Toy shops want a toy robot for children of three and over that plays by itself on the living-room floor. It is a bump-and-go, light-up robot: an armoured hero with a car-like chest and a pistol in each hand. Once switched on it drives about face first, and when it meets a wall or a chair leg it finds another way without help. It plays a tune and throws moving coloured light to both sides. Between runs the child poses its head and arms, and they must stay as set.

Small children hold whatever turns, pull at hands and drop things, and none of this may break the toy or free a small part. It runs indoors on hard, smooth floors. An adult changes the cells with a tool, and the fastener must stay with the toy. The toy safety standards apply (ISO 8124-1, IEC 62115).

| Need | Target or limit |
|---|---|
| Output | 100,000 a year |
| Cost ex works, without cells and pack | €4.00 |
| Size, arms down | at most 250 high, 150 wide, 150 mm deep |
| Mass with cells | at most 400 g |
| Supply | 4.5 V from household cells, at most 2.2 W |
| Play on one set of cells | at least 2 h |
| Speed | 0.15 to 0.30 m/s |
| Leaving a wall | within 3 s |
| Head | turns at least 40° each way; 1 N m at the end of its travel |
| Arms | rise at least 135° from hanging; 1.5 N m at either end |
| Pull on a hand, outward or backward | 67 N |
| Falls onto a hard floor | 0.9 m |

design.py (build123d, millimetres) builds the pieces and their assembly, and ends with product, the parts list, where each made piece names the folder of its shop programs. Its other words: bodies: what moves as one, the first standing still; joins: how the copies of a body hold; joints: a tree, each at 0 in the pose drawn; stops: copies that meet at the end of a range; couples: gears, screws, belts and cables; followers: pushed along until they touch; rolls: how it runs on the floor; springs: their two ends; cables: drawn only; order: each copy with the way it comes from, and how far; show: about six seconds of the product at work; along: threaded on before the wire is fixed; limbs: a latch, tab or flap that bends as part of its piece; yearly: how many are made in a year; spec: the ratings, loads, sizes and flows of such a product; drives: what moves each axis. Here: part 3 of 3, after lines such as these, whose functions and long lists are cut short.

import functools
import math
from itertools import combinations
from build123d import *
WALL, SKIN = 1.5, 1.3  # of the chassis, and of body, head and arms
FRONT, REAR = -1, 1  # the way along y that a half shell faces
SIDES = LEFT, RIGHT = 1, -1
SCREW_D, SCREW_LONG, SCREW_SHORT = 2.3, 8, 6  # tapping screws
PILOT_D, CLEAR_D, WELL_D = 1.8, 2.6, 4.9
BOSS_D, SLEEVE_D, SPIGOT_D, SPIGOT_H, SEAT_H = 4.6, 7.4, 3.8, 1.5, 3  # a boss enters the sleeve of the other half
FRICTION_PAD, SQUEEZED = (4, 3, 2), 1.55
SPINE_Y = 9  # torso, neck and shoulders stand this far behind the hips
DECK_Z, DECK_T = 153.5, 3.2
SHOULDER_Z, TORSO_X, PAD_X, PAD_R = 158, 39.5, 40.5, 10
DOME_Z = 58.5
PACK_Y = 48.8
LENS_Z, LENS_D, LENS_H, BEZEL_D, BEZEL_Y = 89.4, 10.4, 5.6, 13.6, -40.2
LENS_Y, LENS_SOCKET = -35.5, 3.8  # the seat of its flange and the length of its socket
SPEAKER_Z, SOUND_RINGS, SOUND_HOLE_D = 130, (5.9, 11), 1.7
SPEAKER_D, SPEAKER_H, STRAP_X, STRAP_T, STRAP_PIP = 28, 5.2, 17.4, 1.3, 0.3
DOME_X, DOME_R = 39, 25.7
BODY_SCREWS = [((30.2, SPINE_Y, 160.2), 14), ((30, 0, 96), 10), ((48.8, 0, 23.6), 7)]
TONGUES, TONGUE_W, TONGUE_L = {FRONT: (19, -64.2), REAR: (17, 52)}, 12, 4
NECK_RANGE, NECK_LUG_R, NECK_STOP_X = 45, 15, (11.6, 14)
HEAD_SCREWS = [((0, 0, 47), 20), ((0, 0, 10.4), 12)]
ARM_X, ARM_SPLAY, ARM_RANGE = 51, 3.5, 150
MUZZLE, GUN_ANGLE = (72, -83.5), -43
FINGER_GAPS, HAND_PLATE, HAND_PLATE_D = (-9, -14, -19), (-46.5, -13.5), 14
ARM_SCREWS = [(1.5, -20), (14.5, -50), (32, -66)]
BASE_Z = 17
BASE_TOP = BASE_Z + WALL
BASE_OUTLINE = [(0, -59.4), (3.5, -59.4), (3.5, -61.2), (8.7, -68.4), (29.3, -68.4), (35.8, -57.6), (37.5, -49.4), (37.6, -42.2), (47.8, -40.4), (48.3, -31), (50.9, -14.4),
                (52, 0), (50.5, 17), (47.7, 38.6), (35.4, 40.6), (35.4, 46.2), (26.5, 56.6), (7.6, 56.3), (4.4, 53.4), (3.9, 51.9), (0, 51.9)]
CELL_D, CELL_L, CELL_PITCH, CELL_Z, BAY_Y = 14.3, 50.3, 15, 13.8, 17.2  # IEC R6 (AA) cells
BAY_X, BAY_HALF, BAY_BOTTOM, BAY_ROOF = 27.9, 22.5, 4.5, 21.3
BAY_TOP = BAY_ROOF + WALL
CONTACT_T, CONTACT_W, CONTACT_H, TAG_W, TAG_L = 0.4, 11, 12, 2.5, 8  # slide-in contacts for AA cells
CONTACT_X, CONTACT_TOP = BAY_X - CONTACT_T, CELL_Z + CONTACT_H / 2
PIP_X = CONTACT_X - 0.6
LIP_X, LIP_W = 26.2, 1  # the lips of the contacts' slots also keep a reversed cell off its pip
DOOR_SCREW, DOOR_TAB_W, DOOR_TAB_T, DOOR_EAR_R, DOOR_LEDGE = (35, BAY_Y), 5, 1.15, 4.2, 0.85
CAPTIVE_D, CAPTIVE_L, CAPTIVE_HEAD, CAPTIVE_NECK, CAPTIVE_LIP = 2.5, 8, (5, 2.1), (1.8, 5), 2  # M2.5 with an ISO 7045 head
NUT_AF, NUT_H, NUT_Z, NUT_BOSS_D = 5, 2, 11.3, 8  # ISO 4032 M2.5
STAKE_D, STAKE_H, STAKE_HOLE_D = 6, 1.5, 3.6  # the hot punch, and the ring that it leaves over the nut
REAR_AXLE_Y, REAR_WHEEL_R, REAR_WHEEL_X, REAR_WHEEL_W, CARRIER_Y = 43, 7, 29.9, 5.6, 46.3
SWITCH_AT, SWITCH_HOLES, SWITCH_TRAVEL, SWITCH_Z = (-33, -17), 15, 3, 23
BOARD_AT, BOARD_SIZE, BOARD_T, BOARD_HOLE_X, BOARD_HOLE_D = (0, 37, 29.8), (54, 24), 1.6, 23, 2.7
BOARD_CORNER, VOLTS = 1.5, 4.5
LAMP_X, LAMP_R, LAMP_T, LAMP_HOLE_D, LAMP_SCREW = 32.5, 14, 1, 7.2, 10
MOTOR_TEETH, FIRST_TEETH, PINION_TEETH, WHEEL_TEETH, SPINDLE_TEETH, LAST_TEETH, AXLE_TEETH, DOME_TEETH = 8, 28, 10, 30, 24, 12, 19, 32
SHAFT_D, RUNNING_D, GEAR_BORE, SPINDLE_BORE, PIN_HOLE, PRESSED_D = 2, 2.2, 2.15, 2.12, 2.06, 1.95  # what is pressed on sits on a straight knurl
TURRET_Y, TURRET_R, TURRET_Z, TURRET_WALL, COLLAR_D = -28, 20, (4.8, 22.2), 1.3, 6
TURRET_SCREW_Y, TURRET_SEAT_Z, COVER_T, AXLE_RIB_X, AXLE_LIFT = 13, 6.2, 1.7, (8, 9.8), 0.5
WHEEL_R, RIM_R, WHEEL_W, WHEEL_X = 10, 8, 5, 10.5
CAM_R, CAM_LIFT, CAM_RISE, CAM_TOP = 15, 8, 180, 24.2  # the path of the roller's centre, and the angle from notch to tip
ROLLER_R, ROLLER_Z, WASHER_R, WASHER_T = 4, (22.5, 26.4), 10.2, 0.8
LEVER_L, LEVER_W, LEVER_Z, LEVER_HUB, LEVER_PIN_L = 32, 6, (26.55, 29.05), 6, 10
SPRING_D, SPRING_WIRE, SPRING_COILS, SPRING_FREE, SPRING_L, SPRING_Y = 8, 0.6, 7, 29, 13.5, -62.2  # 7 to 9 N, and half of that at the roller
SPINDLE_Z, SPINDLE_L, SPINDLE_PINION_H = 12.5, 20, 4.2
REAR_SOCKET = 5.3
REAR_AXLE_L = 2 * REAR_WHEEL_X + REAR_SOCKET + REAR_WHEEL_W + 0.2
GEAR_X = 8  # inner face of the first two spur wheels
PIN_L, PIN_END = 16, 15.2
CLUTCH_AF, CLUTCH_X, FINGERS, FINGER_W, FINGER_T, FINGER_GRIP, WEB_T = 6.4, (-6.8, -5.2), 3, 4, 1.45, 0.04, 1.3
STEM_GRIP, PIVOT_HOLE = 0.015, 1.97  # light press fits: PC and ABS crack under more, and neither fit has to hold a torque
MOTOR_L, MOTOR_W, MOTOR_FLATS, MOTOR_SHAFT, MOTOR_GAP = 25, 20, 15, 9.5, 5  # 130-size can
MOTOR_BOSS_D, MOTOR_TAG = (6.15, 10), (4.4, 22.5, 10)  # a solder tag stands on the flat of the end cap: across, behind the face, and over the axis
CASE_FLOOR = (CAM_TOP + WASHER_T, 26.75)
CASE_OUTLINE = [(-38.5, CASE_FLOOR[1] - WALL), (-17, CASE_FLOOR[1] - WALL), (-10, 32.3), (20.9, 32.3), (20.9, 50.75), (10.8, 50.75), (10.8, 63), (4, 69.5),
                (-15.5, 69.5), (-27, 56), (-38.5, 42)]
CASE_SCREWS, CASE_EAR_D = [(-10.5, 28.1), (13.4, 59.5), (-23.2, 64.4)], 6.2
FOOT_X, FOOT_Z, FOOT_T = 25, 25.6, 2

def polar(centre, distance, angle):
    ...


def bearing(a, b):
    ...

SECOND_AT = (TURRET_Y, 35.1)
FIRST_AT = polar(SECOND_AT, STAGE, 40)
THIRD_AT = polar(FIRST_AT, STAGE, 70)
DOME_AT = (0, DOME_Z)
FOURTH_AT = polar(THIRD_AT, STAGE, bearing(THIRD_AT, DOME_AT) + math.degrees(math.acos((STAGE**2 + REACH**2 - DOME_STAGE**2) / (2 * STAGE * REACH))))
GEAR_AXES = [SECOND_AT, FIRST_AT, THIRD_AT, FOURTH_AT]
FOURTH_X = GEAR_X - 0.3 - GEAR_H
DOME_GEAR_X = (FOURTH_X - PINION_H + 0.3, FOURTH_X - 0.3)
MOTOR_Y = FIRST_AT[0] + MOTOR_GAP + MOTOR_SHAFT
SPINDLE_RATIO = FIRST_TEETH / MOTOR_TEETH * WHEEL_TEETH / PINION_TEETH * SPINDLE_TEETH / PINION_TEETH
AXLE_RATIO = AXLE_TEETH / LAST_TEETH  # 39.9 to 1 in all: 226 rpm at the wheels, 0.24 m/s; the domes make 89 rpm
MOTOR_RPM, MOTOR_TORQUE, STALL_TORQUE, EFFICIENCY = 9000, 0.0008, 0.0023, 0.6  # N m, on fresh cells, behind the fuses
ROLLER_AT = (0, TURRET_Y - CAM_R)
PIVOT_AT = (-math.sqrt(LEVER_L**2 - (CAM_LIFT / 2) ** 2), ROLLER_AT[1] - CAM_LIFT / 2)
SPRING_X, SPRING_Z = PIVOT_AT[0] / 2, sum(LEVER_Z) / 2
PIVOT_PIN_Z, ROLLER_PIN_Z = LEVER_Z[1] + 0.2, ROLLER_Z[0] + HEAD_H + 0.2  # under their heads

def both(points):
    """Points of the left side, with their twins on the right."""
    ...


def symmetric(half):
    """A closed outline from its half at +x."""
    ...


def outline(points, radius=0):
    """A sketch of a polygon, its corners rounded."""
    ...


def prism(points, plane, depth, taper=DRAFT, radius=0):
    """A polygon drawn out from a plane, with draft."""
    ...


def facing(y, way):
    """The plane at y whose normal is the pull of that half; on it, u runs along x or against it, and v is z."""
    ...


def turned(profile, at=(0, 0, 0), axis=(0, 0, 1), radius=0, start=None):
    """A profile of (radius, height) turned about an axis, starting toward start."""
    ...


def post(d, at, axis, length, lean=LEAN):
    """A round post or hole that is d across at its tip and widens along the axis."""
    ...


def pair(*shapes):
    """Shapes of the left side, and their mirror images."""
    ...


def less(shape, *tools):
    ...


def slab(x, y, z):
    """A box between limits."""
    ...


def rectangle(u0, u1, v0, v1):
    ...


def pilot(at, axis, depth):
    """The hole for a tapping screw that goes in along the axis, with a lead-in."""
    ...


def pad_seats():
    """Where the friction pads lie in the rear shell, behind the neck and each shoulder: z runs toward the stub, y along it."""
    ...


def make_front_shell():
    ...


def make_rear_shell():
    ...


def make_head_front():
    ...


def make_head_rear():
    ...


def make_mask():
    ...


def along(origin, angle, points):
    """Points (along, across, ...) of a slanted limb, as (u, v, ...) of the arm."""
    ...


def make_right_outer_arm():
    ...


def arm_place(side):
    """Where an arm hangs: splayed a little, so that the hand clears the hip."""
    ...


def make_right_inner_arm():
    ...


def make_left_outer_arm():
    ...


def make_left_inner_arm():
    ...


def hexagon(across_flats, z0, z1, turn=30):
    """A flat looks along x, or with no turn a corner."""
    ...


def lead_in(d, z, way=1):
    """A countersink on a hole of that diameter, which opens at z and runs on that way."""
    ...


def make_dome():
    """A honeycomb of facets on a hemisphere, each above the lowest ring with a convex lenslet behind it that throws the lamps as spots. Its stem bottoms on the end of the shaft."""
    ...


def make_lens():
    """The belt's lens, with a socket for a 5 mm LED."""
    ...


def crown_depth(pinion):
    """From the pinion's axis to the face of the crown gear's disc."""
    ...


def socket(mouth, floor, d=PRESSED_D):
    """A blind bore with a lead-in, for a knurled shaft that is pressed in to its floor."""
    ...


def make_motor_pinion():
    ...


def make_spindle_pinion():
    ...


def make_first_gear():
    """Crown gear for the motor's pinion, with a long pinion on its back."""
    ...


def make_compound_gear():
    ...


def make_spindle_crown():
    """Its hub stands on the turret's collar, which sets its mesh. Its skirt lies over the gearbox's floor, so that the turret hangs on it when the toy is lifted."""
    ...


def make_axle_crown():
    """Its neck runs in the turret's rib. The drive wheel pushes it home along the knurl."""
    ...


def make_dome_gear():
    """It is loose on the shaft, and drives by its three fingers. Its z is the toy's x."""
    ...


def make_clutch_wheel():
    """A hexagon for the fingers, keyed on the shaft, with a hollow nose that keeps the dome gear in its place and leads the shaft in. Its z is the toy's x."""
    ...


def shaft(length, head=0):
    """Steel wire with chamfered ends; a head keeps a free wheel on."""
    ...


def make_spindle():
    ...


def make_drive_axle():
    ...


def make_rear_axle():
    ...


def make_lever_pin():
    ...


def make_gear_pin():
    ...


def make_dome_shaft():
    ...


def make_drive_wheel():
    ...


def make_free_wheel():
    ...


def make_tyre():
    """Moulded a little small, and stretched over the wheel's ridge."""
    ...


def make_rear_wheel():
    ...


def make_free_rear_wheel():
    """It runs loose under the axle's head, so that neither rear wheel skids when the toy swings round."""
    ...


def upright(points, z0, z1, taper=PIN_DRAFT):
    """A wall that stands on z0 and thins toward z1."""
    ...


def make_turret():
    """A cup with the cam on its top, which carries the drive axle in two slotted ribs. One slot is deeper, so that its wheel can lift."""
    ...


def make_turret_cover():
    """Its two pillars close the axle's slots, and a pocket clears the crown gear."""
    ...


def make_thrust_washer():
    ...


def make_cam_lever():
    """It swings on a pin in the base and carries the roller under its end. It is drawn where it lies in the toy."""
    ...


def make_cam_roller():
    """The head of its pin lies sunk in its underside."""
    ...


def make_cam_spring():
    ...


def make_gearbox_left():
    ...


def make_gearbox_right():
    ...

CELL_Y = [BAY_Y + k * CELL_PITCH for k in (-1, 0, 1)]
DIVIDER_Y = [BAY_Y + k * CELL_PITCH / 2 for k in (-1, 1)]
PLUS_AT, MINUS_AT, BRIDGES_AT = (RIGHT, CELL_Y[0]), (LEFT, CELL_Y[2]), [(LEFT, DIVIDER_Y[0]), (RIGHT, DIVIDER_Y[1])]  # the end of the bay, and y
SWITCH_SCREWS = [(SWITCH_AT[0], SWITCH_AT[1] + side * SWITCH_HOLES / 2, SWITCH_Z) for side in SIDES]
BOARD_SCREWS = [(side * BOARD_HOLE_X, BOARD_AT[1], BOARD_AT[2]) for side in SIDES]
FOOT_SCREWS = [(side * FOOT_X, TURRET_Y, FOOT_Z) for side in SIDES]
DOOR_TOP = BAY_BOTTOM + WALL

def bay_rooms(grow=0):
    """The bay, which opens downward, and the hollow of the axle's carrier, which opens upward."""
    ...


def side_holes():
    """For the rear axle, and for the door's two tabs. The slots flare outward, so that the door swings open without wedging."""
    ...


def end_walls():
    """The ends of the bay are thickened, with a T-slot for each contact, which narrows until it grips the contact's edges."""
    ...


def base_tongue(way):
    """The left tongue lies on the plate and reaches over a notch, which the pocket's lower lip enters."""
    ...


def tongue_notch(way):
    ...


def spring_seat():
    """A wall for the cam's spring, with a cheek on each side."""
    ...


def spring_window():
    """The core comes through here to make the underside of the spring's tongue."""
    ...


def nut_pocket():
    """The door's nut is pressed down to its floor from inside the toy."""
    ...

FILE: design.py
def base_blank():
    """The base as it leaves the mould."""
    outer, up, down = BAY_X + WALL + 0.2, (0, 0, 1), (0, 0, -1)
    front, back, ear = BAY_Y - BAY_HALF - WALL, BAY_Y + BAY_HALF + WALL, DOOR_TOP + WALL
    bay, carrier = bay_rooms()
    dividers = [upright(rectangle(2 - LIP_X, LIP_X - 2, y - 0.75, y + 0.75), BAY_ROOF + 0.5, CELL_Z + 3.7) for y in DIVIDER_Y]
    pivot = (*PIVOT_AT, LEVER_Z[1] - LEVER_HUB)
    with BuildPart() as base:
        with BuildSketch(Plane.XY.offset(BASE_Z)):
            Polygon(*symmetric(BASE_OUTLINE), align=None)
            with Locations((0, TURRET_Y)):
                Circle(TURRET_R + 1, mode=Mode.SUBTRACT)
            with Locations(SWITCH_AT):
                Rectangle(4, 4 + SWITCH_TRAVEL, mode=Mode.SUBTRACT)
        extrude(amount=WALL)
        add(pair(*map(tongue_notch, TONGUES)), mode=Mode.SUBTRACT)
        add(pair(*map(base_tongue, TONGUES)) + spring_seat())
        add([upright(rectangle(-outer, outer, front, CARRIER_Y), BASE_Z, BAY_BOTTOM), upright(rectangle(-outer, outer, front, back), BASE_TOP, BAY_TOP)])
        add([post(BOSS_D, at, down, at[2] - BASE_TOP + 0.2) for at in SWITCH_SCREWS] + [post(BOSS_D + 0.8, at, down, at[2] - BASE_TOP + 0.2) for at in [*FOOT_SCREWS, pivot]])
        add([post(BOSS_D, at, down, at[2] - BAY_TOP + 0.2) for at in BOARD_SCREWS])
        add(post(NUT_BOSS_D, (*DOOR_SCREW, ear), up, BASE_Z - ear + 0.2))
        add(upright(rectangle(outer - 0.5, DOOR_SCREW[0] - 3.5, BAY_Y - 0.6, BAY_Y + 0.6), BASE_Z, ear + 0.1))
        add(upright(rectangle(-6, 6, BAY_Y - 0.7, BAY_Y + 0.7), BAY_TOP - 0.2, CASE_OUTLINE[2][1] - 0.05))  # rest for the motor's end of the gearbox
        add([less(bay, *dividers, *end_walls()), carrier], mode=Mode.SUBTRACT)
        # The door lies on the ends of the front and left walls, and on a ledge of the rear one
        add([slab((-BAY_X - 0.1, outer + 1), (front - 1, BAY_Y + BAY_HALF + DOOR_LEDGE), (0, DOOR_TOP)),
             slab((BAY_X - 1, outer + 1), (BAY_Y - DOOR_EAR_R - 0.2, BAY_Y + DOOR_EAR_R + 0.2), (0, ear + 0.05))], mode=Mode.SUBTRACT)
        add([slab((side * (BAY_X - 1.05), side * BAY_X), (y - TAG_W / 2 - 0.2, y + TAG_W / 2 + 0.2), (CONTACT_TOP - 0.1, BAY_TOP + 1)) for side, y in (PLUS_AT, MINUS_AT)],
            mode=Mode.SUBTRACT)
        add([pilot(at, down, at[2] - BASE_Z + 1) for at in FOOT_SCREWS + SWITCH_SCREWS] + [pilot(at, down, at[2] - BAY_TOP) for at in BOARD_SCREWS], mode=Mode.SUBTRACT)
        add([nut_pocket(), post(CAPTIVE_D + 0.5, (*DOOR_SCREW, NUT_Z), down, NUT_Z - ear + 0.1), Pos(DOOR_SCREW) * lead_in(CAPTIVE_D + 0.8, ear)], mode=Mode.SUBTRACT)
        add([Pos(PIVOT_AT) * socket(pivot[2], PIVOT_PIN_Z - LEVER_PIN_L, PIVOT_HOLE), spring_window(), *side_holes()], mode=Mode.SUBTRACT)
    return base.part


def make_base():
    """A hot punch ploughs the flats of the nut's well down into a ring, which holds the nut against the screwdriver's push."""
    top, up = NUT_Z + NUT_H, (0, 0, 1)
    with BuildPart() as base:
        add([base_blank(), post(STAKE_D, (*DOOR_SCREW, top), up, STAKE_H, 0)])
        add([post(STAKE_D, (*DOOR_SCREW, top + STAKE_H), up, BASE_TOP - top, 0), post(STAKE_HOLE_D, (*DOOR_SCREW, top), up, STAKE_H, 0)], mode=Mode.SUBTRACT)
    return base.part


def make_door():
    """Two tabs and one screw hold it. The screw is driven once through a lip that is smaller than its thread, and hangs in it from then on."""
    heel, front, back = 0.1 - BAY_X, BAY_Y - BAY_HALF - WALL + 0.1, BAY_Y + BAY_HALF + DOOR_LEDGE - 0.2
    plate = [(heel + 0.9, BAY_BOTTOM), (BAY_X + WALL, BAY_BOTTOM), (BAY_X + WALL, DOOR_TOP), (heel, DOOR_TOP), (heel, DOOR_TOP - 0.5)]
    tab = [(heel + 3, 0), (heel + 3, DOOR_TAB_T), (heel - 0.8, DOOR_TAB_T), (heel - 2, 0.5), (heel - 2, 0)]
    with BuildPart() as door:
        add(prism(plate, facing(back, FRONT), back - front, 0))
        with BuildSketch(Plane.XY.offset(BAY_BOTTOM)):
            add(outline(rectangle(CONTACT_X - 0.7, DOOR_SCREW[0], BAY_Y - DOOR_EAR_R, BAY_Y + DOOR_EAR_R)))
            with Locations(DOOR_SCREW):
                Circle(DOOR_EAR_R)
                Circle(CAPTIVE_LIP / 2, mode=Mode.SUBTRACT)
        extrude(amount=2 * WALL)
        add(post(CAPTIVE_HEAD[0] + 0.6, (*DOOR_SCREW, DOOR_TOP), (0, 0, -1), WALL + 1), mode=Mode.SUBTRACT)
        add([prism([(x, DOOR_TOP + z) for x, z in tab], facing(y + DOOR_TAB_W / 2, FRONT), DOOR_TAB_W, 0) for y in DIVIDER_Y])
        with BuildSketch(Plane.XY.offset(DOOR_TOP)):
            with Locations(*((2, y) for y in DIVIDER_Y)):
                Rectangle(40, 1.1)
        extrude(amount=2.6)
    return door.part


def make_strap():
    """Holds the speaker in its seat. The pip bends it a little."""
    with BuildPart() as strap:
        with BuildSketch():
            SlotCenterToCenter(2 * STRAP_X, 7)
            with GridLocations(2 * STRAP_X, 1, 2, 1):
                Circle(CLEAR_D / 2, mode=Mode.SUBTRACT)
        extrude(amount=STRAP_T)
        add(post(5, (0, 0, -STRAP_PIP), (0, 0, 1), STRAP_PIP, 1))
    return strap.part


def make_friction_pad():
    with BuildPart() as pad:
        with BuildSketch():
            RectangleRounded(*FRICTION_PAD[:2], 0.5)
        extrude(amount=FRICTION_PAD[2])
    return pad.part


def make_main_board():
    with BuildPart() as board:
        with BuildSketch():
            RectangleRounded(*BOARD_SIZE, BOARD_CORNER)
            with GridLocations(2 * BOARD_HOLE_X, 1, 2, 1):
                Circle(BOARD_HOLE_D / 2, mode=Mode.SUBTRACT)
        extrude(amount=BOARD_T)
    return board.part


def make_lamp_board():
    with BuildPart() as board:
        with BuildSketch():
            Circle(LAMP_R)
            Circle(LAMP_HOLE_D / 2, mode=Mode.SUBTRACT)
            with Locations((0, -LAMP_SCREW)):
                Circle(BOARD_HOLE_D / 2, mode=Mode.SUBTRACT)
        extrude(amount=LAMP_T)
    return board.part


# ================================================================ bought parts
def make_screw(length):
    r = SCREW_D / 2
    with BuildPart() as screw:
        add(turned([(0, -length), (0.25, -length), (r, 1.85 - length), (r, 0), (2.2, 0), (2.2, 1.1), (1.45, 1.9), (0, 1.9)]))
        with BuildSketch(Plane.XY.offset(0.9)):
            Rectangle(2.3, 0.5)
            Rectangle(0.5, 2.3)
        extrude(amount=1.1, mode=Mode.SUBTRACT)
    return screw.part


def make_captive_screw():
    (head, high), (neck, long), r = CAPTIVE_HEAD, CAPTIVE_NECK, CAPTIVE_D / 2
    with BuildPart() as screw:
        add(turned([(0, -CAPTIVE_L), (r - 0.35, -CAPTIVE_L), (r, 0.35 - CAPTIVE_L), (r, -long), (neck / 2, -long), (neck / 2, 0), (head / 2, 0), (head / 2, high - 0.8),
                    (head / 3, high), (0, high)]))
        with BuildSketch(Plane.XY.offset(high - 1.1)):
            Rectangle(2.6, 0.55)
            Rectangle(0.55, 2.6)
        extrude(amount=1.2, mode=Mode.SUBTRACT)
    return screw.part


def make_nut():
    with BuildPart() as nut:
        add(hexagon(NUT_AF, 0, NUT_H))
        Cylinder(CAPTIVE_D / 2, 3 * NUT_H, mode=Mode.SUBTRACT)
    return nut.part


def contact(poles):
    """A flat plate with a pip for a plus pole and a conical spring for a minus pole. One that serves a single cell has a solder tag."""
    pip, coil = CONTACT_X - PIP_X, CONTACT_X + PIP_X - CELL_L + 0.3  # the spring is 8 mm long when free
    with BuildPart() as part:
        with BuildSketch():
            Rectangle(CONTACT_W + (len(poles) - 1) * CELL_PITCH, CONTACT_H)
            if len(poles) == 1:
                with Locations((0, (CONTACT_H + TAG_L) / 2)):
                    Rectangle(TAG_W, TAG_L)
        extrude(amount=-CONTACT_T)
        for k, pole in enumerate(poles):
            profile = [(0, -CONTACT_T), (1.6, -CONTACT_T), (1.9, 0), (1.2, pip), (0, pip)] if pole == "+" else [(3.1, 0), (3.6, 0), (2.2, coil), (1.7, coil)]
            add(turned(profile, ((k - (len(poles) - 1) / 2) * CELL_PITCH, 0, 0)))
    return part.part


def make_plus_contact():
    return contact("+")


def make_minus_contact():
    return contact("-")


def make_bridge_contact():
    return contact("-+")


def make_motor():
    """The can of a 130-size motor, with its two bosses and solder tags."""
    x, behind, top = MOTOR_TAG
    with BuildPart() as motor:
        with BuildSketch():
            Circle(MOTOR_W / 2)
            Rectangle(MOTOR_W, MOTOR_FLATS, mode=Mode.INTERSECT)
        extrude(amount=-MOTOR_L)
        add([post(MOTOR_BOSS_D[0], (0, 0, 0), (0, 0, 1), 1.6, 0), post(MOTOR_BOSS_D[1], (0, 0, -MOTOR_L), (0, 0, -1), 2, 0)])
        add(pair(slab((x - 0.9, x + 0.9), (MOTOR_FLATS / 2 - 1, top), (-behind - 0.15, -behind + 0.15))))
        add(post(SHAFT_D + 0.1, (0, 0, 2), (0, 0, -1), MOTOR_L + 2, 0), mode=Mode.SUBTRACT)
    return motor.part


def make_motor_shaft():
    with BuildPart() as part:
        with Locations((0, 0, 0.1 - MOTOR_L)):
            add(shaft(MOTOR_L + MOTOR_SHAFT - 0.1))
    return part.part


def make_cell():
    r = CELL_D / 2
    with BuildPart() as cell:
        add(turned([(0, 0), (r - 0.4, 0), (r, 0.5), (r, CELL_L - 1.7), (r - 0.4, CELL_L - 1.2), (2.55, CELL_L - 1.2), (2.55, CELL_L), (0, CELL_L)]))
    return cell.part


def make_switch():
    """A slide switch: its flange lies on z = 0, the case and tags above."""
    with BuildPart() as switch:
        with BuildSketch():
            Rectangle(5.8, SWITCH_HOLES + 4.6)
            with GridLocations(1, SWITCH_HOLES, 1, 2):
                Circle(CLEAR_D / 2 - 0.05, mode=Mode.SUBTRACT)
        extrude(amount=0.5)
        Box(5.8, 10, 5, align=(Align.CENTER, Align.CENTER, Align.MIN))
        with Locations((0, 0, 5)), GridLocations(1, 3, 1, 3):
            Box(1.6, 0.4, 3, align=(Align.CENTER, Align.CENTER, Align.MIN))
        add([slab((-2.1, 2.1), (-4.2, 4.2), (0.5, 3.1)), slab((-1.6, 1.6), (-1.5 - SWITCH_TRAVEL / 2, 1.5 + SWITCH_TRAVEL / 2), (-1, 1))], mode=Mode.SUBTRACT)
    return switch.part


def make_slider():
    with BuildPart() as slider:
        add([slab((-2, 2), (-2.5, 2.5), (0.55, 3.05)), slab((-1.5, 1.5), (-1.5, 1.5), (-9, 1))])
    return slider.part


def make_speaker():
    r = SPEAKER_D / 2
    with BuildPart() as speaker:
        add(turned([(0, 1), (4, 1.4), (r - 1.5, 0.6), (r - 1.5, 0), (r, 0), (r, 2.4), (r - 3, 2.8), (6.5, 3), (6.5, SPEAKER_H), (0, SPEAKER_H)]))
        add(pair(slab((2, 4), (-11, -9), (2.5, 3.4))))
    return speaker.part


def make_led():
    with BuildPart() as led:
        with BuildSketch(Plane.XZ):
            with BuildLine():
                Polyline((0, 8.6), (0, 0), (2.9, 0), (2.9, 1), (2.5, 1), (2.5, 6.1))
                RadiusArc((2.5, 6.1), (0, 8.6), -2.5)
            make_face()
        revolve(axis=Axis.Z)
        add(pair(slab((1, 1.5), (-0.25, 0.25), (-4, 0.1))))
    return led.part


# ================================================================ places
def facing_out(at, axis, x_dir=None):
    return Plane(at, x_dir=x_dir, z_dir=axis).location


def on_shaft(at, x, angle=0, side=LEFT):
    """A wheel on a shaft that runs across the toy, turned by an angle about +x."""
    return facing_out((x, *at), (side, 0, 0), (0, 1, 0)) * Rot(0, 0, side * angle)


def meshing(angle, teeth, at, other_teeth, other_at):
    """The angle at which a gear's teeth fall between those of its mate."""
    line = bearing(at, other_at)
    return line + 180 + 180 / other_teeth - teeth / other_teeth * (angle - line)


SECOND_ANGLE = -90
FIRST_ANGLE = meshing(SECOND_ANGLE, WHEEL_TEETH, SECOND_AT, PINION_TEETH, FIRST_AT)
THIRD_ANGLE = meshing(FIRST_ANGLE, PINION_TEETH, FIRST_AT, WHEEL_TEETH, THIRD_AT)
FOURTH_ANGLE = meshing(THIRD_ANGLE, PINION_TEETH, THIRD_AT, WHEEL_TEETH, FOURTH_AT)
DOME_ANGLE = meshing(FOURTH_ANGLE, PINION_TEETH, FOURTH_AT, DOME_TEETH, DOME_AT)
AXLE_AT, REAR_AT = (TURRET_Y, WHEEL_R), (REAR_AXLE_Y, REAR_WHEEL_R)
NECK_AT, MOTOR_AT, LENS_AT = (0, SPINE_Y, DECK_Z), (0, MOTOR_Y, FIRST_AT[1]), (0, LENS_Y, LENS_Z)
LED_Y, SPEAKER_Y = LENS_Y + LENS_SOCKET + 1, PACK_Y - SKIN
CELL_WAYS = list(zip(CELL_Y, (RIGHT, LEFT, RIGHT)))  # where each plus pole points
UP, DOWN, AHEAD, BACK, TO_LEFT, TO_RIGHT = (0, 0, 1), (0, 0, -1), (0, -1, 0), (0, 1, 0), (1, 0, 0), (-1, 0, 0)

# Sockets on the main board: place of pin 1 on the board, and number of pins (JST PH, 2 mm pitch)
PLUG_PITCH, PLUG_H = 2, 8  # the height of a socket with its plug
PLUGS = {"right lamps": (-21, -8.1, 4), "supply": (-7, -8.1, 2), "motor": (3, -8.1, 2), "left lamps": (15, -8.1, 4), "speaker": (-16, 8.6, 2), "belt lamp": (14, 8.6, 2)}
LAMP_PADS = [(-9.3, -5.6), (-7, -8.2), (7, -8.2), (9.3, -5.6)]  # red, green, blue, plus


def pin(plug, k):
    x, y, _ = PLUGS[plug]
    return (BOARD_AT[0] + x + k * PLUG_PITCH, BOARD_AT[1] + y, BOARD_AT[2] + BOARD_T)


def wire(colour, *points):
    """An insulated 28 AWG wire through (point, direction) pairs. Those to the shells lie in a bow, so that the shells can be laid aside."""
    return {"d": 0.9, "finish": f"{colour} plastic", "through": [["frame", list(p), list(way)] for p, way in points]}


def wiring():
    tag = lambda k: (SWITCH_AT[0], SWITCH_AT[1] + 3 * k, SWITCH_Z + 8)
    contact_tag = lambda side, y: (side * (CONTACT_X + CONTACT_T / 2), y, CONTACT_TOP + TAG_L)
    plugged = lambda plug, k: [(pin(plug, k), UP), (Vector(pin(plug, k)) + Vector(0, 0, PLUG_H + 2), UP)]
    wires = [
        wire("red", (contact_tag(*PLUS_AT), UP), ((-28, -8, 36), (-0.4, -0.9, 0.1)), (tag(0), DOWN)),
        wire("red", *plugged("supply", 0), ((-11, 33, 50), (-1, 0.3, 0)), ((-29, 31, 42), (-0.3, -0.8, -0.5)), ((-29, 0, 39), AHEAD), (tag(1), DOWN)),
        wire("black", *plugged("supply", 1), ((2, 37, 49), TO_LEFT), ((26, 39, 42), (0.8, 0, -0.6)), ((32, 35, 31), DOWN), (contact_tag(*MINUS_AT), TO_RIGHT)),
    ]
    for k, (side, colour) in enumerate(((RIGHT, "red"), (LEFT, "black"))):
        x, y, z = Vector(MOTOR_AT) + Vector(MOTOR_TAG)
        wires += [
            wire(colour, *plugged("motor", k), ((side * x, 31, 64), UP), ((side * x, 26, 71), AHEAD), ((side * x, 21, 62), DOWN), ((side * x, y, z), (0, -0.5, -0.9))),
            wire("white", *plugged("speaker", k), ((-14 + 2 * k, 36, 56), (0, -0.5, 0.9)), ((-22, 8 + 2 * k, 84), (0, -0.3, 1)),
                 ((0, -4 + 2 * k, 104), (1, 0, 0.3)), ((20, 10 + 2 * k, 118), BACK), ((side * 3, 30, 120), (-0.5, 0.8, 0)),
                 ((side * 3, SPEAKER_Y - 3.4, SPEAKER_Z - 10), BACK)),
            wire("yellow", *plugged("belt lamp", k), ((12 + 2 * k, 36, 56), (0, -0.5, 0.9)), ((22, 14 + 2 * k, 80), (0, -0.4, 1)),
                 ((4, 8 + 2 * k, 92), TO_RIGHT), ((-16, 2 * k, 84), (-0.2, -0.8, -0.6)), ((0, -12 + 2 * k, 76), TO_LEFT), ((10 + 2 * k, -12, 84), (0, -0.3, 1)),
                 ((side * 1.25, LED_Y + 4, LENS_Z), AHEAD)),
        ]
    for side, plug in ((LEFT, "left lamps"), (RIGHT, "right lamps")):
        for k, ((u, v), colour) in enumerate(zip(LAMP_PADS, ("red", "green", "blue", "orange"))):
            x = side * (20 + 1.1 * k)
            wires.append(wire(colour, *plugged(plug, k), ((x, 23, 47), AHEAD), ((x, side * u + 7, 43.5), AHEAD), ((side * LAMP_X, side * u, DOME_Z + v), (side, 0, 0))))
    return wires


if __name__ == "__main__":
    long_screw, short_screw, compound, gear_pin, tyre = make_screw(SCREW_LONG), make_screw(SCREW_SHORT), make_compound_gear(), make_gear_pin(), make_tyre()

    dome, cell, lamp_board, bridge, lever_pin, friction_pad = make_dome(), make_cell(), make_lamp_board(), make_bridge_contact(), make_lever_pin(), make_friction_pad()
    head, turret, motor = Pos(NECK_AT), Pos(0, TURRET_Y, 0), facing_out(MOTOR_AT, AHEAD, TO_LEFT)
    in_bay = lambda side, y, x_dir: facing_out((side * CONTACT_X, y, CELL_Z), (-side, 0, 0), x_dir)
    assembly = Compound(children=[
        Location() * make_base(),  # Base-1
        Location() * make_front_shell(),  # Front shell-1
        Location() * make_rear_shell(),  # Rear shell-1
        head * make_head_front(),  # Head front-1
        head * make_head_rear(),  # Head rear-1
        head * make_mask(),  # Face mask-1
        arm_place(RIGHT) * make_right_outer_arm(),  # Right outer arm-1
        arm_place(RIGHT) * make_right_inner_arm(),  # Right inner arm-1
        arm_place(LEFT) * make_left_outer_arm(),  # Left outer arm-1
        arm_place(LEFT) * make_left_inner_arm(),  # Left inner arm-1
        *[on_shaft(DOME_AT, side * DOME_X, DOME_ANGLE, side) * dome for side in SIDES],  # Dome
        *[seat.location * friction_pad for seat in pad_seats()],  # Friction pad
        facing_out(LENS_AT, AHEAD) * make_lens(),  # Belt lens-1
        facing_out((0, LED_Y, LENS_Z), AHEAD, TO_LEFT) * make_led(),  # Belt LED-1
        facing_out((0, SPEAKER_Y, SPEAKER_Z), AHEAD, TO_LEFT) * make_speaker(),  # Speaker-1
        facing_out((0, SPEAKER_Y - SPEAKER_H, SPEAKER_Z), AHEAD, TO_LEFT) * make_strap(),  # Speaker strap-1
        Location() * make_gearbox_left(),  # Gearbox left-1
        Location() * make_gearbox_right(),  # Gearbox right-1
        motor * make_motor(),  # Motor-1
        motor * make_motor_shaft(),  # Motor shaft-1
        facing_out((0, MOTOR_Y - MOTOR_SHAFT, MOTOR_AT[2]), BACK, TO_LEFT) * Rot(0, 0, -FIRST_ANGLE * FIRST_TEETH / MOTOR_TEETH) * make_motor_pinion(),  # Motor pinion-1
        on_shaft(FIRST_AT, crown_depth(MOTOR_TEETH), FIRST_ANGLE, RIGHT) * make_first_gear(),  # First gear-1
        on_shaft(SECOND_AT, GEAR_X, SECOND_ANGLE) * compound,  # Compound gear-1
        on_shaft(THIRD_AT, GEAR_X, THIRD_ANGLE) * compound,  # Compound gear-2
        on_shaft(FOURTH_AT, FOURTH_X, FOURTH_ANGLE) * compound,  # Compound gear-3
        *[on_shaft(at, PIN_END - PIN_L) * gear_pin for at in GEAR_AXES],  # Gear pin
        on_shaft(DOME_AT, 0, DOME_ANGLE) * make_dome_gear(),  # Dome gear-1
        on_shaft(DOME_AT, 0, DOME_ANGLE) * make_clutch_wheel(),  # Clutch wheel-1
        on_shaft(DOME_AT, 0, DOME_ANGLE + 30) * make_dome_shaft(),  # Dome shaft-1
        Pos(0, TURRET_Y, SECOND_AT[1] - crown_depth(PINION_TEETH)) * make_spindle_crown(),  # Spindle crown-1
        Pos(0, TURRET_Y, SPINDLE_Z) * make_spindle(),  # Spindle-1
        Pos(0, TURRET_Y, SPINDLE_Z) * make_spindle_pinion(),  # Spindle pinion-1
        turret * make_turret(),  # Turret-1
        turret * make_turret_cover(),  # Turret cover-1
        Pos(0, TURRET_Y, CAM_TOP) * make_thrust_washer(),  # Thrust washer-1
        Location() * make_cam_lever(),  # Cam lever-1
        Pos(ROLLER_AT) * make_cam_roller(),  # Cam roller-1
        facing_out((*PIVOT_AT, PIVOT_PIN_Z), DOWN) * lever_pin,  # Lever pin-1
        Pos(*ROLLER_AT, ROLLER_PIN_Z) * lever_pin,  # Lever pin-2
        facing_out((SPRING_X, SPRING_Y, SPRING_Z), BACK) * make_cam_spring(),  # Cam spring-1
        on_shaft(AXLE_AT, -WHEEL_X - WHEEL_W - 0.2) * make_drive_axle(),  # Drive axle-1
        on_shaft(AXLE_AT, crown_depth(LAST_TEETH), 90, RIGHT) * make_axle_crown(),  # Axle crown-1
        on_shaft(AXLE_AT, WHEEL_X) * make_drive_wheel(),  # Drive wheel-1
        on_shaft(AXLE_AT, -WHEEL_X, 0, RIGHT) * make_free_wheel(),  # Free wheel-1
        *[on_shaft(AXLE_AT, side * WHEEL_X, 0, side) * tyre for side in SIDES],  # Tyre
        on_shaft(REAR_AT, REAR_AXLE_L - REAR_WHEEL_X - REAR_SOCKET, 0, RIGHT) * make_rear_axle(),  # Rear axle-1
        on_shaft(REAR_AT, -REAR_WHEEL_X, 0, RIGHT) * make_rear_wheel(),  # Rear wheel-1
        on_shaft(REAR_AT, REAR_WHEEL_X) * make_free_rear_wheel(),  # Free rear wheel-1
        Location() * make_door(),  # Battery door-1
        facing_out((*DOOR_SCREW, DOOR_TOP), DOWN) * make_captive_screw(),  # Door screw-1
        Pos(*DOOR_SCREW, NUT_Z) * make_nut(),  # Door nut-1
        in_bay(*PLUS_AT, BACK) * make_plus_contact(),  # Plus contact-1
        in_bay(*MINUS_AT, AHEAD) * make_minus_contact(),  # Minus contact-1
        *[in_bay(*place, BACK) * bridge for place in BRIDGES_AT],  # Bridge contact
        *[on_shaft((y, CELL_Z), way * (PIP_X - CELL_L), 0, way) * cell for y, way in CELL_WAYS],  # Cell
        Pos(*SWITCH_AT, SWITCH_Z) * make_switch(),  # Switch-1
        Pos(SWITCH_AT[0], SWITCH_AT[1] + SWITCH_TRAVEL / 2, SWITCH_Z) * make_slider(),  # Switch slider-1
        Pos(BOARD_AT) * make_main_board(),  # Main board-1
        *[facing_out((side * LAMP_X, *DOME_AT), (side, 0, 0), (0, side, 0)) * lamp_board for side in SIDES],  # Lamp board
        *[facing_out((x, y + SEAT_H, z), BACK) * long_screw for x, y, z in both([at for at, _ in BODY_SCREWS])],  # Body screw
        *[head * facing_out((x, y + SEAT_H, z), BACK) * long_screw for (x, y, z), _ in HEAD_SCREWS],  # Head screw
        *[arm_place(side) * facing_out((-side * u, v, -SEAT_H), DOWN) * long_screw for side in SIDES for u, v in ARM_SCREWS],  # Arm screw
        *[facing_out((-SEAT_H, *at), TO_RIGHT) * long_screw for at in CASE_SCREWS],  # Gearbox screw
        *[Pos(x, y, FOOT_Z + FOOT_T) * long_screw for x, y, _ in FOOT_SCREWS],  # Foot screw
        *[facing_out((0, TURRET_Y + side * TURRET_SCREW_Y, TURRET_SEAT_Z), DOWN) * long_screw for side in SIDES],  # Turret screw
        *[Pos(x, y, z + BOARD_T) * long_screw for x, y, z in BOARD_SCREWS],  # Board screw
        *[Pos(x, y, z + 0.5) * short_screw for x, y, z in SWITCH_SCREWS],  # Switch screw
        *[facing_out((side * (LAMP_X + LAMP_T), 0, DOME_Z - LAMP_SCREW), (side, 0, 0)) * short_screw for side in SIDES],  # Lamp screw
        *[facing_out((side * STRAP_X, SPEAKER_Y - SPEAKER_H - STRAP_T, SPEAKER_Z), AHEAD) * short_screw for side in SIDES],  # Strap screw
    ])


def copies(name, *numbers):
    return [f"{name}-{k}" for k in numbers]


def hinge(name, on, at, axis, **more):
    return {"name": name, "type": "hinge", "on": on, "moves": name, "at": list(at), "axis": list(axis), **more}


def put(what, way=None, travel=25):
    return {"put": what if isinstance(what, list) else [what], **({"from": list(way), "travel": travel} if way else {})}


def group(name, *steps):
    return {"group": name, "steps": list(steps)}


def running(rolled, steered):
    """The joints after the wheels have rolled and the turret has swung by these angles."""
    return {"drive axle": rolled, "spindle": -AXLE_RATIO * rolled - steered}


def finger(k):
    """A finger of the dome gear, which bends outward at its root."""
    angle, r = k * 360 / FINGERS, (CLUTCH_AF + FINGER_T) / 2
    x, y = zip(*along((0, 0), angle, rectangle(r - 1, r + 1, -FINGER_W / 2 - 0.1, FINGER_W / 2 + 0.1)))
    return {"name": f"finger {k + 1}", "of": "Dome gear-1", "box": [[min(x), min(y), CLUTCH_X[0] - 0.1], [max(x), max(y), DOME_GEAR_X[0] - 0.05]],
            "at": [DOME_GEAR_X[0], *polar(DOME_AT, r, DOME_ANGLE + angle)], "axis": [0, *polar((0, 0), 1, DOME_ANGLE + angle - 90)], "range": [0, 4]}


def fist_at(side):
    u, v = along(MUZZLE, GUN_ANGLE, [HAND_PLATE])[0]
    return [round(c, 1) for c in (arm_place(side) * Pos(-side * u, v, 0)).position]


def arm_steps(name, side, screws):
    inward = [-v for v in Plane(arm_place(side)).z_dir]
    return group(f"{name.lower()} arm", put(f"{name} outer arm-1"), put(f"{name} inner arm-1", inward), put(copies("Arm screw", *screws), inward))


YELLOW, RED, BLACK, WHITE = "#f2b41c plastic", "#c4162a plastic", "black plastic", "white plastic"
MOTOR = "brushed DC motor, size 130, 3-6 V 1.5 W, 9000 rpm at 4.5 V, knurled shaft"
SWITCH = "slide switch, 1 A 30 V, holes 15 mm apart, 9 mm knob"
CELL_GRAMS = 23  # alkaline
CONTACTS = ["Plus contact-1", "Minus contact-1", *copies("Bridge contact", 1, 2)]
MADE = [
    *((name, "ABS", YELLOW) for name in ("Front shell", "Rear shell")),
    *((name, "ABS", RED) for name in ("Head front", "Head rear", "Right outer arm", "Right inner arm", "Left outer arm", "Left inner arm")),
    ("Face mask", "ABS", "#c3c6cc plastic"), ("Dome", "PC", "clear"), ("Belt lens", "PS", "clear"),
    *((name, "ABS", BLACK) for name in ("Base", "Battery door", "Gearbox left", "Gearbox right", "Turret", "Turret cover", "Speaker strap")),
    *((name, "acetal (POM)", WHITE)
      for name in ("Motor pinion", "First gear", "Compound gear", "Spindle crown", "Spindle pinion", "Axle crown", "Dome gear", "Thrust washer", "Cam lever", "Cam roller")),
    ("Clutch wheel", "PA6", WHITE), ("Drive wheel", "PP", BLACK), ("Free wheel", "PP", BLACK),
    *((name, "PP", "dark grey plastic") for name in ("Rear wheel", "Free rear wheel")), ("Tyre", "TPE", "black rubber"), ("Friction pad", "rubber EPDM", "black rubber"),
    *((name, "cold-heading steel C10C", "nickel") for name in ("Spindle", "Drive axle", "Rear axle", "Lever pin")), ("Dome shaft", "steel C45", "nickel"),
    ("Cam spring", "spring steel", "nickel"), ("Main board", "FR4", "green plastic"), ("Lamp board", "FR4", BLACK),
]
pieces = {name: {"folder": name.lower().replace(" ", "_"), "material": material, "finish": finish} for name, material, finish in MADE}
pieces["Speaker strap"]["flexible"] = True
pieces["Base"]["set"] = True
pieces |= {name: {"bought": f"slide-in AA battery contact, {kind}", "material": "spring steel", "finish": "nickel", "flexible": True, "grams": grams}
           for name, kind, grams in (("Plus contact", "pip and tag", 0.5), ("Minus contact", "conical spring and tag", 0.6), ("Bridge contact", "pip and conical spring", 1.1))}
pieces |= {f"{name} screw": {"bought": f"TAPPING {SCREW_D}x{SCREW_LONG}"} for name in ("Body", "Head", "Arm", "Gearbox", "Foot", "Turret", "Board")}
pieces |= {f"{name} screw": {"bought": f"TAPPING {SCREW_D}x{SCREW_SHORT}"} for name in ("Switch", "Lamp", "Strap")}
pieces |= {
    "Motor": {"bought": MOTOR, "material": "steel", "finish": "zinc steel", "grams": 16},
    "Motor shaft": {"bought": MOTOR, "material": "steel", "finish": "steel", "grams": 1},
    "Switch": {"bought": SWITCH, "material": "steel", "finish": "zinc steel", "grams": 1},
    "Switch slider": {"bought": SWITCH, "material": "PA6", "finish": BLACK, "grams": 0.2},
    "Speaker": {"bought": "speaker 28 mm, 8 ohm 0.25 W", "material": "steel", "finish": "zinc steel", "grams": 5},
    "Belt LED": {"bought": "LED 5", "finish": "red clear"},
    "Door screw": {"bought": f"captive pan head screw M{CAPTIVE_D}x{CAPTIVE_L}, necked", "material": "steel", "finish": "nickel", "grams": 0.5,
                   "threads": [{"male": True, "d": CAPTIVE_D, "pitch": 0.45, "from": [0, 0, -CAPTIVE_NECK[1]], "to": [0, 0, -CAPTIVE_L]}]},
    "Door nut": {"bought": f"ISO4032 M{CAPTIVE_D}"},
    "Cell": {"bought": "CELL AA", "grams": CELL_GRAMS},
    "Gear pin": {"bought": f"ISO2338 {SHAFT_D}x{PIN_L}"},
}

product = {
    "name": "Flash Warrior bump-and-go light-up toy robot",
    "yearly": 100000,
    "pieces": pieces,
    "bodies": {
        "frame": ["Base-1"],
        "head": ["Head front-1", "Head rear-1", "Face mask-1", *copies("Head screw", 1, 2)],
        "left arm": ["Left outer arm-1", "Left inner arm-1", *copies("Arm screw", 1, 2, 3)],
        "right arm": ["Right outer arm-1", "Right inner arm-1", *copies("Arm screw", 4, 5, 6)],
        "turret": ["Turret-1", "Turret cover-1", "Thrust washer-1", *copies("Turret screw", 1, 2)],
        "cam lever": ["Cam lever-1", "Lever pin-2"],
        "cam roller": ["Cam roller-1"],
        "drive axle": ["Drive axle-1", "Axle crown-1", "Drive wheel-1", "Tyre-1"],
        "free wheel": ["Free wheel-1", "Tyre-2"],
        "rear axle": ["Rear axle-1", "Rear wheel-1"],
        "free rear wheel": ["Free rear wheel-1"],
        "spindle": ["Spindle-1", "Spindle crown-1", "Spindle pinion-1"],
        "second gear": ["Compound gear-1"],
        "first gear": ["First gear-1"],
        "rotor": ["Motor shaft-1", "Motor pinion-1"],
        "third gear": ["Compound gear-2"],
        "fourth gear": ["Compound gear-3"],
        "dome gear": ["Dome gear-1"],
        "domes": ["Dome shaft-1", "Clutch wheel-1", *copies("Dome", 1, 2)],
        "switch": ["Switch slider-1"],
    },
    "joins": [
        ["Face mask-1", "Head front-1", "glue"], ["Belt lens-1", "Front shell-1", "glue"], ["Belt LED-1", "Belt lens-1", "glue"],
        ["Motor pinion-1", "Motor shaft-1", "press"], ["Spindle crown-1", "Spindle-1", "press"], ["Spindle pinion-1", "Spindle-1", "press"],
        ["Axle crown-1", "Drive axle-1", "press"], ["Drive wheel-1", "Drive axle-1", "press"], ["Tyre-1", "Drive wheel-1", "press"], ["Tyre-2", "Free wheel-1", "press"],
        ["Rear wheel-1", "Rear axle-1", "press"], ["Lever pin-1", "Base-1", "press"], ["Lever pin-2", "Cam lever-1", "press"], ["Door nut-1", "Base-1", "stake"],
        *([name, "Dome shaft-1", "press"] for name in copies("Dome", 1, 2)),
        *([name, "Base-1", "press"] for name in CONTACTS), *([name, "Rear shell-1", "glue"] for name in copies("Friction pad", 1, 2, 3)),
    ],
    "joints": [
        # The turret is the carrier of a differential: while the wheels roll it stands still and the spindle turns in it;
        # when they are held, it goes round with the spindle. Its collar runs in the gearbox, though it is hinged on the spindle here
        hinge("spindle", "frame", (0, TURRET_Y, CASE_FLOOR[1]), UP),
        hinge("turret", "spindle", (0, TURRET_Y, TURRET_Z[1]), UP),
        hinge("drive axle", "turret", (0, *AXLE_AT), TO_LEFT),
        hinge("free wheel", "turret", (-WHEEL_X - WHEEL_W / 2, *AXLE_AT), TO_LEFT),
        hinge("cam lever", "frame", (*PIVOT_AT, SPRING_Z), UP, range=[-2 * bearing(PIVOT_AT, ROLLER_AT), 0]),
        hinge("cam roller", "cam lever", (*ROLLER_AT, ROLLER_Z[1]), UP),
        hinge("rear axle", "frame", (0, *REAR_AT), TO_LEFT),
        hinge("free rear wheel", "frame", (REAR_WHEEL_X, *REAR_AT), TO_LEFT),
        hinge("second gear", "frame", (GEAR_X, *SECOND_AT), TO_LEFT),
        hinge("first gear", "frame", (GEAR_X, *FIRST_AT), TO_LEFT),
        hinge("rotor", "frame", MOTOR_AT, BACK),
        hinge("third gear", "frame", (GEAR_X, *THIRD_AT), TO_LEFT),
        hinge("fourth gear", "frame", (FOURTH_X, *FOURTH_AT), TO_LEFT),
        # The domes turn with their gear, and turn against it only when its clutch slips
        hinge("dome gear", "frame", (DOME_GEAR_X[1], *DOME_AT), TO_LEFT),
        hinge("domes", "dome gear", (0, *DOME_AT), TO_LEFT, holds_by=["Dome gear-1", "Clutch wheel-1"]),
        hinge("head", "frame", NECK_AT, UP, range=[-NECK_RANGE, NECK_RANGE], holds_by=["Friction pad-1", "Head rear-1"]),
        *(hinge(f"{name.lower()} arm", "frame", (side * TORSO_X, SPINE_Y, SHOULDER_Z), TO_RIGHT, range=[0, ARM_RANGE], holds_by=[f"Friction pad-{k}", f"{name} inner arm-1"])
          for k, name, side in ((2, "Left", LEFT), (3, "Right", RIGHT))),
        {"name": "switch", "type": "slide", "on": "frame", "moves": "switch", "at": [*SWITCH_AT, SWITCH_Z], "axis": list(BACK), "range": [-SWITCH_TRAVEL, 0]},
    ],
    "stops": [
        *({"joint": "head", "at": side * NECK_RANGE, "between": ["Head rear-1", "Rear shell-1"]} for side in SIDES),
        *({"joint": f"{name.lower()} arm", "at": at, "between": [f"{name} inner arm-1", shell]}
          for name in ("Left", "Right") for at, shell in ((0, "Rear shell-1"), (ARM_RANGE, "Front shell-1"))),
        *({"joint": "switch", "at": at, "between": ["Switch slider-1", "Switch-1"]} for at in (-SWITCH_TRAVEL, 0)),
    ],
    "couples": [
        {"follows": "turret", "drive": "drive axle", "ratio": AXLE_RATIO, "between": ["Spindle pinion-1", "Axle crown-1"]},
        {"follows": "second gear", "drive": "spindle", "ratio": SPINDLE_TEETH / PINION_TEETH, "between": ["Compound gear-1", "Spindle crown-1"]},
        {"follows": "first gear", "drive": "second gear", "ratio": -WHEEL_TEETH / PINION_TEETH, "between": ["First gear-1", "Compound gear-1"]},
        {"follows": "rotor", "drive": "first gear", "ratio": -FIRST_TEETH / MOTOR_TEETH, "between": ["Motor pinion-1", "First gear-1"]},
        {"follows": "third gear", "drive": "first gear", "ratio": -PINION_TEETH / WHEEL_TEETH, "between": ["Compound gear-2", "First gear-1"]},
        {"follows": "fourth gear", "drive": "third gear", "ratio": -PINION_TEETH / WHEEL_TEETH, "between": ["Compound gear-3", "Compound gear-2"]},
        {"follows": "dome gear", "drive": "fourth gear", "ratio": -PINION_TEETH / DOME_TEETH, "between": ["Dome gear-1", "Compound gear-3"]},
    ],
    "limbs": [finger(k) for k in range(FINGERS)],
    "followers": [{"joint": "cam lever", "between": ["Cam roller-1", "Turret-1"], "toward": 1},
                  *({"joint": f"finger {k + 1}", "between": [f"finger {k + 1}", "Clutch wheel-1"], "toward": -1} for k in range(FINGERS))],
    "springs": [{"copy": "Cam spring-1", "from": ["frame", [SPRING_X, SPRING_Y, SPRING_Z]], "to": ["cam lever", [SPRING_X, SPRING_Y + SPRING_L, SPRING_Z]]}],
    "drives": [
        {"joint": "spindle", "by": ["Motor-1", "Motor shaft-1"], "rated": MOTOR_TORQUE * SPINDLE_RATIO * EFFICIENCY, "peak": STALL_TORQUE * SPINDLE_RATIO * EFFICIENCY,
         "speed": MOTOR_RPM * 6 / SPINDLE_RATIO},
    ],
    # The cam keeps the turret straight ahead until the toy is blocked
    "rolls": {"along": list(AHEAD), "driven_by": "drive axle",
              "wheels": [["drive axle", "Tyre-1"], ["free wheel", "Tyre-2"], ["rear axle", "Rear wheel-1"], ["free rear wheel", "Free rear wheel-1"]]},
    # Supply: three AA cells in series, 4.5 V, about 0.5 A; the slide switch in the plus lead cuts everything, and a 0.75 A resettable fuse follows it.
    # Motor: behind a resettable fuse of its own, which holds the 0.3 A of running and opens at 0.6 A, under the 0.8 A of a stall; socket "motor".
    # Speaker: bridge output of the voice and flash chip, socket "speaker".
    # Dome lamps: three transistors on the chip, one four-wire lead to each lamp board. Belt LED: with the red lamps, socket "belt lamp".
    "cables": wiring(),
    "order": [
        group("fixed wheel", put("Drive wheel-1"), put("Tyre-1", TO_LEFT, 10)),
        group("loose wheel", put("Free wheel-1"), put("Tyre-2", TO_LEFT, 10)),
        group("axle", put("Drive axle-1"), put("@loose wheel", TO_LEFT, 35), put("Axle crown-1", TO_LEFT), put("@fixed wheel", TO_LEFT, 10)),
        group("spindle", put("Spindle-1"), put("Spindle pinion-1", DOWN, 10)),
        group("turret", put("Turret-1"), put("@spindle", DOWN, 30), put("Thrust washer-1", UP), put("Spindle crown-1", UP), put("@axle", DOWN), put("Turret cover-1", DOWN),
              put(copies("Turret screw", 1, 2), DOWN)),
        group("motor", put(["Motor-1", "Motor shaft-1"]), put("Motor pinion-1", AHEAD, 10)),
        group("clutch", put("Dome gear-1"), put("Clutch wheel-1", TO_RIGHT, 15)),
        group("drive", put("Gearbox left-1"), put(copies("Gear pin", 1, 2, 3, 4), TO_RIGHT), put(copies("Compound gear", 1, 2), TO_RIGHT), put("First gear-1", TO_RIGHT),
              put("Compound gear-3", TO_RIGHT), put("@clutch", TO_RIGHT), put("@motor", TO_RIGHT), put("@turret", TO_RIGHT, 35),
              put("Gearbox right-1", TO_RIGHT, 35), put(copies("Gearbox screw", 1, 2, 3), TO_RIGHT, 35),
              put("Lamp board-1", TO_LEFT, 15), put("Lamp board-2", TO_RIGHT, 15), put("Lamp screw-1", TO_LEFT), put("Lamp screw-2", TO_RIGHT)),
        group("lever", put("Cam lever-1"), put("Cam roller-1", DOWN, 10), put("Lever pin-2", DOWN, 15)),
        group("rear axle", put("Rear axle-1"), put("Free rear wheel-1", TO_RIGHT, 75)),
        group("left dome", put("Dome-1"), put("Dome shaft-1", TO_RIGHT, 15)),
        group("chassis", put("Base-1"), put("Door nut-1", UP), put(CONTACTS, DOWN, 30),
              put(["Switch-1", "Switch slider-1"], UP), put(copies("Switch screw", 1, 2), UP), put("Main board-1", UP), put(copies("Board screw", 1, 2), UP),
              put("@rear axle", TO_LEFT, 90), put("Rear wheel-1", TO_RIGHT, 30), put("@drive", UP, 40), put(copies("Foot screw", 1, 2), UP, 55),
              put("@lever", UP), put("Lever pin-1", UP), put("Cam spring-1", UP), put("@left dome", TO_LEFT, 80), put("Dome-2", TO_RIGHT, 30)),
        group("back", put("Rear shell-1"), put(copies("Friction pad", 1, 2, 3), AHEAD), put("Speaker-1", AHEAD, 55), put("Speaker strap-1", AHEAD, 55),
              put(copies("Strap screw", 1, 2), AHEAD, 55)),
        group("lamp", put("Belt lens-1"), put("Belt LED-1", BACK, 15)),
        group("head", put("Head front-1"), put("Face mask-1", AHEAD), put("Head rear-1", BACK), put(copies("Head screw", 1, 2), BACK, 35)),
        arm_steps("Left", LEFT, (1, 2, 3)),
        arm_steps("Right", RIGHT, (4, 5, 6)),
        # The front shell lies on its face, and all else is laid into it. The main board then stands clear of it, and takes the plugs of belt lamp and speaker.
        put("Front shell-1"), put("@lamp", BACK, 55), put("@head", BACK, 60), put("@left arm", BACK, 90), put("@right arm", BACK, 90), put("@chassis", BACK, 90),
        put("@back", BACK, 70), put(copies("Body screw", 1, 2, 3, 4, 5, 6), BACK, 65),
        put(copies("Cell", 1, 2, 3), DOWN), {"put": ["Battery door-1"], "path": [[2.6, 0, 0], [0, 0, -20]]}, put("Door screw-1", DOWN),
    ],
    # The motor drives wheels, turret and domes; head and arms are set by hand
    "show": [
        {"move": {"left arm": 80, "right arm": 80, "head": 35}, "seconds": 1},
        {"light": True, "move": running(720, 0), "seconds": 2, "steady": True},
        {"move": {**running(720, 180), "head": -35, "left arm": 20}, "seconds": 1},
        {"move": {**running(720, 360), "head": 0, "left arm": 0, "right arm": 0}, "seconds": 1},
        {"move": running(1080, 360), "seconds": 1, "steady": True},
    ],
    "spec": {"size": [None, 130, 220], "grams": 309 + 3 * CELL_GRAMS, "volts": VOLTS, "watts": 2.2,
             "loads": [{"joint": "left arm", "newton_metres": 1.5}, {"joint": "right arm", "newton_metres": 1.5}, {"joint": "head", "newton_metres": 1},
                       {"on": "Left inner arm-1", "newtons": 67, "way": list(TO_LEFT), "at": fist_at(LEFT)},
                       {"on": "Right inner arm-1", "newtons": 67, "way": list(BACK), "at": fist_at(RIGHT)}]},
}
